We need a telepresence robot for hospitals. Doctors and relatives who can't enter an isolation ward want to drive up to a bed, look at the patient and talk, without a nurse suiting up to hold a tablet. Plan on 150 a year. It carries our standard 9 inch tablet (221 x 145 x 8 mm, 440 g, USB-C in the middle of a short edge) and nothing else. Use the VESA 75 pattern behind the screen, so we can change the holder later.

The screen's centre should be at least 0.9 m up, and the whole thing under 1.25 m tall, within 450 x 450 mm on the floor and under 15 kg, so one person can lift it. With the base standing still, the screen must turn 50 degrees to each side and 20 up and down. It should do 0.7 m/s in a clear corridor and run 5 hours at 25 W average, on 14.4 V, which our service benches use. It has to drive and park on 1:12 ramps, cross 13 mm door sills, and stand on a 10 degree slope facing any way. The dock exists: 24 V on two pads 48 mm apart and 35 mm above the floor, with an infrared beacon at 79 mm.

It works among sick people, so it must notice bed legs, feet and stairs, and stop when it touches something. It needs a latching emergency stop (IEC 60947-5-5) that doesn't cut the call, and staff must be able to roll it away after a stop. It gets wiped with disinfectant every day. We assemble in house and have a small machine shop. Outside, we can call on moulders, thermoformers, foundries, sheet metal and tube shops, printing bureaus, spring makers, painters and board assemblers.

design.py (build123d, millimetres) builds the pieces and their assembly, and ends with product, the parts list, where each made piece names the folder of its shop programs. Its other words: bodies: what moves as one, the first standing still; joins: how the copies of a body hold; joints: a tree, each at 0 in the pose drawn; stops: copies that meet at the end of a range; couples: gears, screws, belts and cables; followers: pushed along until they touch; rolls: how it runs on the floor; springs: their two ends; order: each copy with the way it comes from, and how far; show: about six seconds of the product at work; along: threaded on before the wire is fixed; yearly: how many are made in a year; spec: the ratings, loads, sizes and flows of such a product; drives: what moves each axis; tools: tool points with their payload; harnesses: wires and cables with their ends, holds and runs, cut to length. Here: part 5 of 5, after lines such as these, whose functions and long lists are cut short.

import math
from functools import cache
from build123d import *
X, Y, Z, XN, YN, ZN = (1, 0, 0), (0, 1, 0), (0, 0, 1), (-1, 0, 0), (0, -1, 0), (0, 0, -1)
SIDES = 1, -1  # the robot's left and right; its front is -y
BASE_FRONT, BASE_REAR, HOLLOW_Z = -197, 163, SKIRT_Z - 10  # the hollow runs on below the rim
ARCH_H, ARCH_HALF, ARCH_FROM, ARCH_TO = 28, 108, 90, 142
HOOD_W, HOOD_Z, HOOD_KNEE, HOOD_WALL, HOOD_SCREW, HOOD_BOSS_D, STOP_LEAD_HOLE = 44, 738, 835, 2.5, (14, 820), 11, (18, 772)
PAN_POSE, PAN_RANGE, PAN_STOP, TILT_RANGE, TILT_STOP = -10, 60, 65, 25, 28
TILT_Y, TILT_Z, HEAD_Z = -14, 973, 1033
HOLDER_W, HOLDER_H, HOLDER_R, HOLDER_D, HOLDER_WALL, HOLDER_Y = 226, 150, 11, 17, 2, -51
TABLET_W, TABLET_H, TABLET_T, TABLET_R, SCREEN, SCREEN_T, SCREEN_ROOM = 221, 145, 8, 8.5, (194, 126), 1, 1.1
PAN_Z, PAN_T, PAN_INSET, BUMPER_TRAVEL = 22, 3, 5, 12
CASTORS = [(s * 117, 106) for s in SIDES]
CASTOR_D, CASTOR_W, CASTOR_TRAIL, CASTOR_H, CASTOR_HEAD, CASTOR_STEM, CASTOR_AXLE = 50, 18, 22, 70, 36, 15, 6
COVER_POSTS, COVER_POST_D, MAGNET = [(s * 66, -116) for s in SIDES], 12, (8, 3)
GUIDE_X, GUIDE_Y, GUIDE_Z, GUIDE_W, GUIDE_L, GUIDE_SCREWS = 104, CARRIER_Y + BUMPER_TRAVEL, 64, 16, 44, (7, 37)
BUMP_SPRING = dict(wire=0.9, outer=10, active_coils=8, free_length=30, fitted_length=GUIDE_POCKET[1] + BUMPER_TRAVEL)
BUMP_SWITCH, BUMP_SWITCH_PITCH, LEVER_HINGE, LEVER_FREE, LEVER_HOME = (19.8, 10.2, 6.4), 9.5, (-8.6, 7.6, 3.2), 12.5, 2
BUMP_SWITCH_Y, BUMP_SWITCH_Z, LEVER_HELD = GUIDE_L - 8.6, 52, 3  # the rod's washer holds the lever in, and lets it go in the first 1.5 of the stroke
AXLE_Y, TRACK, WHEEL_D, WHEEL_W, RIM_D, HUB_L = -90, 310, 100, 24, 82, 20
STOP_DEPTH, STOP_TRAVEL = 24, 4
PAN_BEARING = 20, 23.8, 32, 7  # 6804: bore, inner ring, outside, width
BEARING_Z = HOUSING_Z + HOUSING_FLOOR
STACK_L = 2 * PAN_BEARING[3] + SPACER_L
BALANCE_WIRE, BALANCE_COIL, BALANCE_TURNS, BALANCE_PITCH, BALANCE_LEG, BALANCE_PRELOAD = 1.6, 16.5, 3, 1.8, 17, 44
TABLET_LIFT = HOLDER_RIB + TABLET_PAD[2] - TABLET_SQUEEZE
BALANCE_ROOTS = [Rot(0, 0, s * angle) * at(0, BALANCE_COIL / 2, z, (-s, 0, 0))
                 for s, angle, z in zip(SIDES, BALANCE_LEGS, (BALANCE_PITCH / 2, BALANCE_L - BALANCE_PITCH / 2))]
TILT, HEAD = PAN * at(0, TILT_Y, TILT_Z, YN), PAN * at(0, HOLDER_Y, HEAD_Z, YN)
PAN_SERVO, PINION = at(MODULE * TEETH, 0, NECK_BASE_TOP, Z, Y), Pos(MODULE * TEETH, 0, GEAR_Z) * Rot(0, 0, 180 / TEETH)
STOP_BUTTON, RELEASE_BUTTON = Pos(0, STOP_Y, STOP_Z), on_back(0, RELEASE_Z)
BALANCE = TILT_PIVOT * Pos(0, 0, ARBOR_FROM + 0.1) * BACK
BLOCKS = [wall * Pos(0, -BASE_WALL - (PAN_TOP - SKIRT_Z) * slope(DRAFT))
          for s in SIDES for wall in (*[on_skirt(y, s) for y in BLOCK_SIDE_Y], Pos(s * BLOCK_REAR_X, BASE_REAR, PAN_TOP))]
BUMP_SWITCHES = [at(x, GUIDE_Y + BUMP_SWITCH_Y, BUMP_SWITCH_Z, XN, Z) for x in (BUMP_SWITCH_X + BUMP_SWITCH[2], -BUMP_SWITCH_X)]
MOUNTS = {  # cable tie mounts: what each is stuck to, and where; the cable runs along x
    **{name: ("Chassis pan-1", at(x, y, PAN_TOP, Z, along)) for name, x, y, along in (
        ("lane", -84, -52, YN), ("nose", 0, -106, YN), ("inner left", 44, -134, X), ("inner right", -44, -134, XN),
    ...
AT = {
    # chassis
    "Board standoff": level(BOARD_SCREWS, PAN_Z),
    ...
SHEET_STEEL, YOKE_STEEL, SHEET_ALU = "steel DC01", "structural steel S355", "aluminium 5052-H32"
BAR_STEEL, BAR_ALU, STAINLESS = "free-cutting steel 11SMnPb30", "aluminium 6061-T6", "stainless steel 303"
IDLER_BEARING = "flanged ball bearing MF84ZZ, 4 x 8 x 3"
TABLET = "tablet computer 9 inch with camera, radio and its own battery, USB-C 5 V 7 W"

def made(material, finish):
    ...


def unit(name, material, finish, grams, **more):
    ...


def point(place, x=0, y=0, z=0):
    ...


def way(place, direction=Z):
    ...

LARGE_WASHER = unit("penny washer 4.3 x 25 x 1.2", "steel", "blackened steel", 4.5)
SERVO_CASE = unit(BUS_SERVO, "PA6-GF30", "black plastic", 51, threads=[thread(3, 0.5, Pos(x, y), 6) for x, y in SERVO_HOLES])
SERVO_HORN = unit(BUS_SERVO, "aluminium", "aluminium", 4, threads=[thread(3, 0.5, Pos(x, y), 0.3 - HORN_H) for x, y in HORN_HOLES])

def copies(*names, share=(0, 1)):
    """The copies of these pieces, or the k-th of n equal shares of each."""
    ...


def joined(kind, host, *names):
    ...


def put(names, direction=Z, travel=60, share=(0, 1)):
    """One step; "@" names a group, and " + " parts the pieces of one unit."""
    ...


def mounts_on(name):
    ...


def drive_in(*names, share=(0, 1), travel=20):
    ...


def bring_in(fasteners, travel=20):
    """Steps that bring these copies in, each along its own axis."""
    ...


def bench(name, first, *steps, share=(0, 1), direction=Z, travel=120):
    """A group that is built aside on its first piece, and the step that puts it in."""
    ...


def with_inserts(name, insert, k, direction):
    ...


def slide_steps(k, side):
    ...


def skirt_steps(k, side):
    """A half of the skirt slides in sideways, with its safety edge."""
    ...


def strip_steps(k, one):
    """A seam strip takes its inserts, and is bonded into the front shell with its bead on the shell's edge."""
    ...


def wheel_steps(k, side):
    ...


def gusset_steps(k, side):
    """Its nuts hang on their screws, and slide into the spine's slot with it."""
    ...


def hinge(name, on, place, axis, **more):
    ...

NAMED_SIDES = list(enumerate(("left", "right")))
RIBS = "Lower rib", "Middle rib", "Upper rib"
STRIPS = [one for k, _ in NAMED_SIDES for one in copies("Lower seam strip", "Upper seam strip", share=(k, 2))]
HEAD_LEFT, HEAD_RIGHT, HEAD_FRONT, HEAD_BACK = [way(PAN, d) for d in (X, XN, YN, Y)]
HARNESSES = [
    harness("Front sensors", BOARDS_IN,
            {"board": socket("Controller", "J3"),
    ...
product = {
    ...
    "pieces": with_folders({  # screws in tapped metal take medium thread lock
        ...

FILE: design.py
        "Pan horn": SERVO_HORN,
        "Pan servo screw": {"bought": "ISO7380 M3x8"},
        "Servo gear": made("acetal (POM)", "white plastic"),
        "Gear screw": {"bought": "ISO7380 M3x10"},
        "Neck plate": made(SHEET_ALU, "aluminium"),
        "Neck plate screw": {"bought": "ISO7380 M4x12"},
        "Drip tray": made("PA12", "black plastic"),
        "Drip tray screw": {"bought": "ISO7380 M3x16"},
        "Pan housing": made(BAR_ALU, "aluminium"),
        "Housing screw": {"bought": "ISO7380 M3x8"},
        "Pan bearing outer": {"bought": "BEARING 6804"},
        "Pan bearing inner": {"bought": "BEARING 6804"},
        "Outer spacer": made(BAR_ALU, "aluminium"),
        "Inner spacer": made(BAR_ALU, "aluminium"),
        "Housing circlip": unit("internal circlip DIN 472, 32 x 1.2", "spring steel", "blackened steel", 2.2, flexible=True),
        "Spindle circlip": unit("external circlip DIN 471, 20 x 1.2", "spring steel", "blackened steel", 1.3, flexible=True),
        "Pan spindle": made(BAR_ALU, "aluminium"),
        "Pan stop pin": unit("hardened dowel pin 3 m6 x 8, steel, ISO 8734", "hardened steel, 60 HRC", "ground steel", 0.44),
        "Spindle gear": made("brass C360", "brass"),
        "Gear set screw": {"bought": "ISO4026 M4x5"},
        "Yoke": made(YOKE_STEEL, "zinc steel"),
        "Yoke screw": {"bought": "ISO7380 M3x8"},
        "Tilt servo": SERVO_CASE,
        "Tilt horn": SERVO_HORN,
        "Tilt servo screw": {"bought": "ISO10642 M3x8"},
        "Idler outer": unit(IDLER_BEARING, "bearing steel", "steel", 0.5),
        "Idler inner": unit(IDLER_BEARING, "bearing steel", "steel", 0.2),
        "Friction washer": unit("nylon spacer washer 10.2 x 15 x 3", "PA6", "black plastic", 0.3),
        "Spring washer": unit("curved spring washer 10.2 x 15 x 0.3, free height 1.4, 25 N at 0.8", "spring steel", "blackened steel", 0.2),
        "Tilt stop bar": made(BAR_STEEL, "blackened steel"),
        "Stop bar screw": {"bought": "ISO7380 M3x8", "finish": "blackened steel"},
        "Tilt stop pad": unit("polyurethane sleeve for a 5 mm rod, outside 7, 5.5 long", "TPU", "black rubber", 0.14),
        "Neck front": made("PA12", "#101012 paint"),
        "Neck insert": {"bought": "INSERT M3x5"},
        "Neck rear": made("PA12", "#101012 paint"),
        "Neck screw": {"bought": "ISO4762 M3x10", "finish": "blackened steel"},
        "Tilt bracket": made(SHEET_ALU, "black anodised aluminium"),
        "Horn screw": {"bought": "ISO7380 M3x6", "finish": "blackened steel"},
        "Tilt pivot": made(BAR_STEEL, "blackened steel"),
        "Tilt pivot screw": {"bought": "ISO4762 M2x5", "finish": "blackened steel"},
        "Anchor pin": unit("slotted spring pin ISO 8752 3 x 16, heavy duty, 6.32 kN", "spring steel", "blackened steel", 0.53, flexible=True),
        "Balance spring": made("spring steel", "blackened steel"),
        "Arbor washer": LARGE_WASHER,
        "Arbor screw": {"bought": "ISO7380 M4x8", "finish": "blackened steel"},
        "Tablet holder": made("PA12", "#101012 paint"),
        "Holder insert": {"bought": "INSERT M4x8"},
        "Holder screw": {"bought": "ISO7380 M4x10", "finish": "blackened steel"},
        "Tablet pad": made("foam", "black foam"),
        "Tablet": unit(TABLET, "aluminium", "#0c0c0e paint", 380),
        "Screen": unit(TABLET, "glass", "#9a9cb4 paint", 60),
        "Tablet plug": unit("USB-C plug, 180 degree angled, moulded on its lead", "PVC", "black plastic", 3),
        "Side grip": made("PA12", "#101012 paint"),
        "Grip insert": {"bought": "INSERT M3x5"},
        "Grip screw": {"bought": "ISO7380 M3x10", "finish": "blackened steel"},
        "Tie mount": unit("self-adhesive cable tie mount 12.5 x 12.5", "PA6", "black plastic", 0.3),
    }),
    "bodies": {
        "base": ["Chassis pan-1"],
        **{f"{side} wheel": copies("Axle", "Wheel bearing inner", "Axle set screw", "Motor shaft", "Wheel spacer", "Wheel hub", "Tyre", "Wheel washer", "Wheel screw", share=(k, 2))
           for k, side in NAMED_SIDES},
        **{f"swivel {k}": [f"Castor fork-{k}"] for k, _ in enumerate(CASTORS, 1)},
        **{f"castor {k}": [f"Castor wheel-{k}"] for k, _ in enumerate(CASTORS, 1)},
        "bumper": copies("Bumper", "Sonar", "Sonar nut", "Bumper carrier", "Carrier screw", "Spring seat screw", "Guide rod", "Rod washer", "Rod screw"),
        **{f"{side} bump lever": [f"Bump lever-{k + 1}"] for k, side in NAMED_SIDES},
        "stop": ["Stop mushroom-1"],
        "pan pinion": copies("Pan horn", "Servo gear", "Gear screw"),
        "neck": copies("Pan spindle", "Pan bearing inner", "Inner spacer", "Spindle circlip", "Pan stop pin", "Spindle gear", "Gear set screw", "Yoke", "Yoke screw", "Tilt servo",
                       "Tilt servo screw", "Idler outer", "Anchor pin", "Friction washer", "Neck front", "Neck insert", "Neck rear", "Neck screw") + mounts_on("Tilt servo"),
        "head": copies("Tilt bracket", "Tilt horn", "Horn screw", "Tilt pivot", "Tilt pivot screw", "Idler inner", "Spring washer", "Tilt stop bar", "Tilt stop pad", "Stop bar screw",
                       "Arbor washer", "Arbor screw", "Tablet holder", "Holder insert", "Holder screw", "Tablet pad", "Tablet", "Screen", "Tablet plug",
                       "Side grip", "Grip insert", "Grip screw") + mounts_on("Tilt bracket"),
    },
    "joins": [
        *joined("press", "Chassis pan", "Board standoff", "Tray nut"), *joined("press", "Battery strap", "Strap nut"),
        *joined("press", "Battery tray", "Runner nut"), *joined("press", "Foot plate", "Gusset nut"),
        *[[nut, f"{name}-1", "press"] for k, name in enumerate(RIBS) for nut in copies("Rib nut", share=(k, 3))],
        *joined("press", "Rear panel", "Panel insert"), *joined("press", "Bumper guide", "Guide insert"),
        *joined("press", "Skirt block", "Block insert"), *joined("press", "Cover post", "Cover insert"), *joined("press", "Stop hood", "Hood insert"),
        *joined("press", "Front bar", "Bar insert"), *joined("press", "Neck front", "Neck insert"),
        *joined("press", "Tablet holder", "Holder insert"), *joined("press", "Side grip", "Grip insert"), *joined("press", "Shroud front", "Shroud insert"),
        *[[insert, one, "press"] for k, one in enumerate(STRIPS) for insert in copies("Seam insert", share=(k, len(STRIPS)))],
        # bonded with methacrylate, in place: blocks, bars and the cover's magnets go on the frame first, which is their jig
        *joined("glue", "Base cover", "Cover magnet"), *joined("glue", "Cover post", "Post magnet"), *joined("magnet", "Post magnet", "Cover magnet"),
        *[[block, f"{side.title()} skirt-1", "glue"] for k, side in NAMED_SIDES for block in copies("Skirt block", share=(k, 2))],
        *joined("glue", "Front shell", "Front bar", "Lower seam strip", "Upper seam strip", "Microphone"), *joined("glue", "Rear shell", "Rear bar"),
        # self-adhesive; the tablet comes with its screen bonded in
        *joined("glue", "Battery", "Battery pad"), *joined("glue", "Speaker baffle", "Speaker gasket"), *joined("glue", "Tablet holder", "Tablet pad"), *joined("glue", "Tablet", "Screen"),
        *[[copy, host, "glue"] for copy, (host, _) in zip(copies("Tie mount"), MOUNTS.values())],
        *joined("glue", "Left skirt", "Left safety edge"), *joined("glue", "Right skirt", "Right safety edge"),
        # clips
        *joined("snap", "Drive block", "Wheel circlip"),
        *joined("snap", "Pan spindle", "Spindle circlip"), *joined("snap", "Pan housing", "Housing circlip"),
        # bearings, each against a shoulder or its flange
        *joined("press", "Axle", "Wheel bearing inner"), *joined("press", "Pan spindle", "Pan bearing inner"), *joined("press", "Yoke", "Idler outer"),
        # a spring pin, and dowels m6 in H7 with retaining compound
        *joined("press", "Drive block", "Drive dowel"), *joined("press", "Pan spindle", "Pan stop pin"), *joined("press", "Yoke", "Anchor pin"),
        *joined("press", "Tilt stop bar", "Tilt stop pad"),  # stretched on
    ],
    "joints": [
        *[hinge(f"{side} wheel", "base", [SIDES[k] * TRACK / 2, AXLE_Y, WHEEL_D / 2], X) for k, side in NAMED_SIDES],
        *[hinge(f"swivel {k}", "base", [x, y, CASTOR_H], Z) for k, (x, y) in enumerate(CASTORS, 1)],
        *[hinge(f"castor {k}", f"swivel {k}", point(place), X) for k, place in enumerate(AT["Castor wheel"], 1)],
        {"name": "bumper", "type": "slide", "on": "base", "moves": "bumper", "at": [GUIDE_X, GUIDE_Y, GUIDE_Z], "axis": Y, "range": [0, BUMPER_TRAVEL]},  # it also yaws 3 degrees
        *[hinge(f"{side} bump lever", "base", point(BUMP_SWITCHES[k], *LEVER_HINGE), X, range=[LEVER_HELD - LEVER_FREE, LEVER_HELD - LEVER_HOME]) for k, side in NAMED_SIDES],
        {"name": "stop", "type": "slide", "on": "base", "moves": "stop", "at": point(STOP_BUTTON), "axis": way(STOP_BUTTON, ZN), "range": [0, STOP_TRAVEL]},  # latches, and a twist frees it
        # pan and tilt: the controller's ranges; the pin in its slot and the bar in the yoke's jaws stop them a little further on
        hinge("pan", "base", [0, 0, BEARING_Z + STACK_L - PAN_BEARING[3] / 2], Z, moves="neck", range=[-PAN_RANGE - PAN_POSE, PAN_RANGE - PAN_POSE]),
        hinge("pan pinion", "base", point(PINION), Z),
        hinge("tilt", "neck", point(TILT), HEAD_LEFT, moves="head", range=[-TILT_RANGE, TILT_RANGE]),
    ],
    "stops": [
        {"joint": "bumper", "at": 0, "between": ["Rod washer-1", "Bumper guide-1"]},
        {"joint": "bumper", "at": BUMPER_TRAVEL, "between": ["Bumper carrier-1", "Bumper guide-1"]},
    ],
    "couples": [{"follows": "pan pinion", "drive": "pan", "ratio": -1, "between": ["Servo gear-1", "Spindle gear-1"]}],
    "followers": [{"joint": f"{side} bump lever", "between": [f"Bump lever-{k + 1}", f"Rod washer-{k + 1}"], "toward": -1} for k, side in NAMED_SIDES],
    "springs": [
        {"copy": "Balance spring-1", **{key: [body, point(BALANCE * root, z=BALANCE_LEG)] for key, body, root in zip(("from", "to"), ("neck", "head"), BALANCE_ROOTS)}},
        *[{"copy": f"Bumper spring-{k}", "from": ["bumper", point(place)], "to": ["base", point(place, z=BUMP_SPRING["fitted_length"])]} for k, place in enumerate(AT["Bumper spring"], 1)],
    ],
    "rolls": {"along": YN, "wheels": [*[[f"{side} wheel", f"Tyre-{k + 1}"] for k, side in NAMED_SIDES], *[[f"castor {k}", f"Castor wheel-{k}"] for k, _ in enumerate(CASTORS, 1)]]},
    "drives": [
        *[{"joint": f"{side} wheel", "by": copies("Gearmotor", "Motor shaft", share=(k, 2)), "rated": 0.5, "peak": 1.5, "speed": 810, "brake": True} for k, side in NAMED_SIDES],
        {"joint": "pan", "by": ["Pan servo-1", "Pan horn-1"], "rated": 0.6, "peak": 1.8, "speed": 90},
        {"joint": "tilt", "by": ["Tilt servo-1", "Tilt horn-1"], "rated": 0.63, "peak": 1.9, "speed": 60},
    ],
    "tools": [{"on": "Screen-1", "at": point(HEAD, z=TABLET_LIFT + TABLET_T), "payload_kg": 0}],  # it carries its tablet only
    "harnesses": HARNESSES,
    "order": [
        {"put": ["Chassis pan-1"]}, *drive_in("Board standoff", "Tray nut", "Nose skid", "Skid screw", "Cliff sensor", "Cliff screw"), *bring_in(mounts_on("Chassis pan")),
        *bench("bumper", "Bumper", *drive_in("Sonar", travel=40), *bench("carrier", "Bumper carrier", *drive_in("Spring seat screw", "Guide rod", "Carrier screw"), direction=Y),
               *drive_in("Sonar nut", travel=40), *slide_steps(0, "left"), *slide_steps(1, "right"), direction=YN), *drive_in("Guide screw"),
        *wheel_steps(0, "left"), *wheel_steps(1, "right"),
        *bench("rear panel", "Rear panel", *drive_in("Panel insert", "Charge contact", "Contact nut", "Terminal nut"),
               put("Main switch + Charge socket + Dock receiver + Rear sonar", Y), *drive_in("Switch nut", "Rear sonar nut", "Socket nut", travel=30)), *drive_in("Panel screw"),
        put("Power board + Controller board + Driver board"), *drive_in("Board screw"),
        *bench("battery tray", "Battery tray", *drive_in("Runner nut"), put("Tail runner", ZN), *drive_in("Runner screw"),
               *bench("battery", "Battery", put("Battery pad", ZN, share=(0, 2)), put("Battery pad", share=(1, 2))),
               *[step for k, side in NAMED_SIDES for step in bench(f"{side} strap", "Battery strap", *drive_in("Strap nut", share=(k, 2)), share=(k, 2))],
               *drive_in("Strap screw"), direction=ZN),
        *drive_in("Tray screw", "Pillar", "Pillar screw"),
        *bench("deck", "Deck", *[put("Castor stem + Castor fork + Castor wheel", ZN, share=(k, 2)) for k, _ in NAMED_SIDES], *bring_in(mounts_on("Deck")),
               *drive_in("Castor nut", "Cover stay", "Stay screw", "Post standoff", "Post screw"),
               *bench("scanner", "Scanner bracket", put("Laser scanner"), *drive_in("Scanner screw", "Scanner nut"), direction=YN), *drive_in("Shelf screw")), *drive_in("Deck screw"),
        *[step for k, _ in enumerate(COVER_POSTS) for step in with_inserts("Cover post", "Cover insert", k, Z)], *drive_in("Cover screw", "Post magnet", "Cover magnet"),
        *[step for k, _ in enumerate(BLOCKS) for step in with_inserts("Skirt block", "Block insert", k, Z)], *drive_in("Skirt screw"),
        *bench("spine", "Spine", *gusset_steps(0, "left"), *gusset_steps(1, "right"), *bench("foot plate", "Foot plate", *drive_in("Gusset nut"), direction=ZN),
               *drive_in("Spine screw", "Gusset screw")), *drive_in("Foot screw"),
        *[step for k, name in enumerate(RIBS) for step in bench(name.lower(), name, *drive_in("Rib nut", share=(k, 3), travel=10), travel=600)],
        *drive_in("Rib screw"), *bring_in(mounts_on("Spine")),
        *bench("depth sensor", "Sensor bracket", *bench("floor sensors", "Sensor carrier", *drive_in("Floor sensor", "Floor sensor nut", travel=30), direction=YN),
               put("Depth sensor", ZN), *drive_in("Sensor screw"), direction=YN),
        *bench("speakers", "Speaker baffle", *drive_in("Speaker", "Speaker screw", "Speaker nut", travel=30), put("Speaker gasket", YN), direction=YN), *drive_in("Bracket screw"),
        *drive_in("Chest standoff"), put("Chest board", Y), *drive_in("Chest screw"),
        *bench("pan drive", "Neck base", put("Pan servo + Pan horn"), *drive_in("Pan servo screw"), put("Servo gear"), *drive_in("Gear screw", "Neck standoff", "Neck standoff screw")),
        *drive_in("Neck base screw"),
        *bench("pan bearing", "Pan housing", put("Pan bearing outer + Pan bearing inner", share=(0, 2)), put("Outer spacer + Inner spacer"),
               put("Pan bearing outer + Pan bearing inner", share=(1, 2)), put("Housing circlip"), put("Pan spindle"), put("Pan stop pin"), put("Spindle circlip", ZN),
               put("Neck plate", ZN), *drive_in("Housing screw"), put("Spindle gear", ZN), put("Gear set screw", HEAD_FRONT)), *drive_in("Neck plate screw"),
        put("Drip tray"), *drive_in("Drip tray screw"),
        *bench("yoke", "Yoke", put("Idler outer + Idler inner", HEAD_RIGHT), put("Anchor pin", HEAD_RIGHT)), *drive_in("Yoke screw"),
        put("Tilt servo + Tilt horn", HEAD_LEFT), *drive_in("Tilt servo screw"), *bring_in(mounts_on("Tilt servo")),
        *bench("neck front", "Neck front", *drive_in("Neck insert"), direction=HEAD_FRONT),
        *bench("holder", "Tablet holder", *drive_in("Holder insert", "Tablet pad"), put("Tilt bracket", HEAD_BACK), *drive_in("Holder screw"),
               *bring_in(mounts_on("Tilt bracket")), direction=HEAD_FRONT),
        *drive_in("Horn screw"), *bench("tilt pivot", "Tilt pivot", put("Spring washer", HEAD_LEFT), put("Friction washer", HEAD_LEFT), direction=HEAD_RIGHT),
        *drive_in("Tilt pivot screw"), *bench("stop bar", "Tilt stop bar", put("Tilt stop pad", HEAD_LEFT), direction=HEAD_RIGHT), *drive_in("Stop bar screw"),
        put("Balance spring", HEAD_RIGHT), *drive_in("Arbor washer", "Arbor screw"),  # the spring goes on with the head tipped back, where it is nearly slack
        *bench("tablet", "Tablet + Screen", put("Tablet plug", HEAD_LEFT), direction=HEAD_FRONT),
        *[step for k, side in NAMED_SIDES for step in bench(f"{side} grip", "Side grip", *drive_in("Grip insert", share=(k, 2)), share=(k, 2), direction=HEAD_FRONT)], *drive_in("Grip screw"),
        put("Neck rear", HEAD_BACK), *drive_in("Neck screw", travel=40),
        *[step for k, _ in enumerate(RIBS) for step in with_inserts("Front bar", "Bar insert", k, YN)], *drive_in("Front shell screw", travel=12),
        put("Rear bar", Y), *drive_in("Rear shell screw"),
        *bench("front shell", "Front shell", put("Microphone", Y, 100), *[step for k, one in enumerate(STRIPS) for step in strip_steps(k, one)], direction=YN),
        *bench("rear shell", "Rear shell", put("Release button", way(RELEASE_BUTTON)), *drive_in("Release nut", travel=80),
               *bench("stop hood", "Stop hood", *drive_in("Hood insert"), put("Stop button + Stop mushroom"),
                      {"put": ["Stop nut-1"], "path": [[0, 0, -STOP_DEPTH], [0, -HOOD_W, 0]]}, direction=Y), *drive_in("Hood screw"), direction=Y), *drive_in("Seam screw"),
        *skirt_steps(0, "left"), *skirt_steps(1, "right"),
        {"put": ["Base cover-1"], "path": [[0, 0, ARCH_H + 2], [0, BASE_FRONT - BASE_REAR, 0]]},  # last, under the finished torso, as in service
        put("Shroud rear", Y, 140), *drive_in("Saddle screw"), *bench("shroud front", "Shroud front", *drive_in("Shroud insert"), direction=YN), *drive_in("Shroud screw"),
        put("Cover tail", Y, 140), *drive_in("Tail screw"),
    ],
    "show": [
        {"move": {"roll": 450}, "seconds": 1.8},
        {"move": {"pan": -40, "tilt": -20}, "seconds": 0.9},
        {"move": {"pan": 55}, "seconds": 1.6},
        {"move": {"tilt": 20}, "seconds": 1},
        {"move": {"pan": 0, "tilt": 0, "roll": 0}, "seconds": 1.8},
    ],
    "spec": {
        "grams": 10800,
        "size": [None, None, HEAD_Z + HOLDER_H / 2], "volts": 14.4, "watts": 25, "run_hours": 5,
        "mates": [["Tilt bracket-1", "VESA 75"]],
    },
}
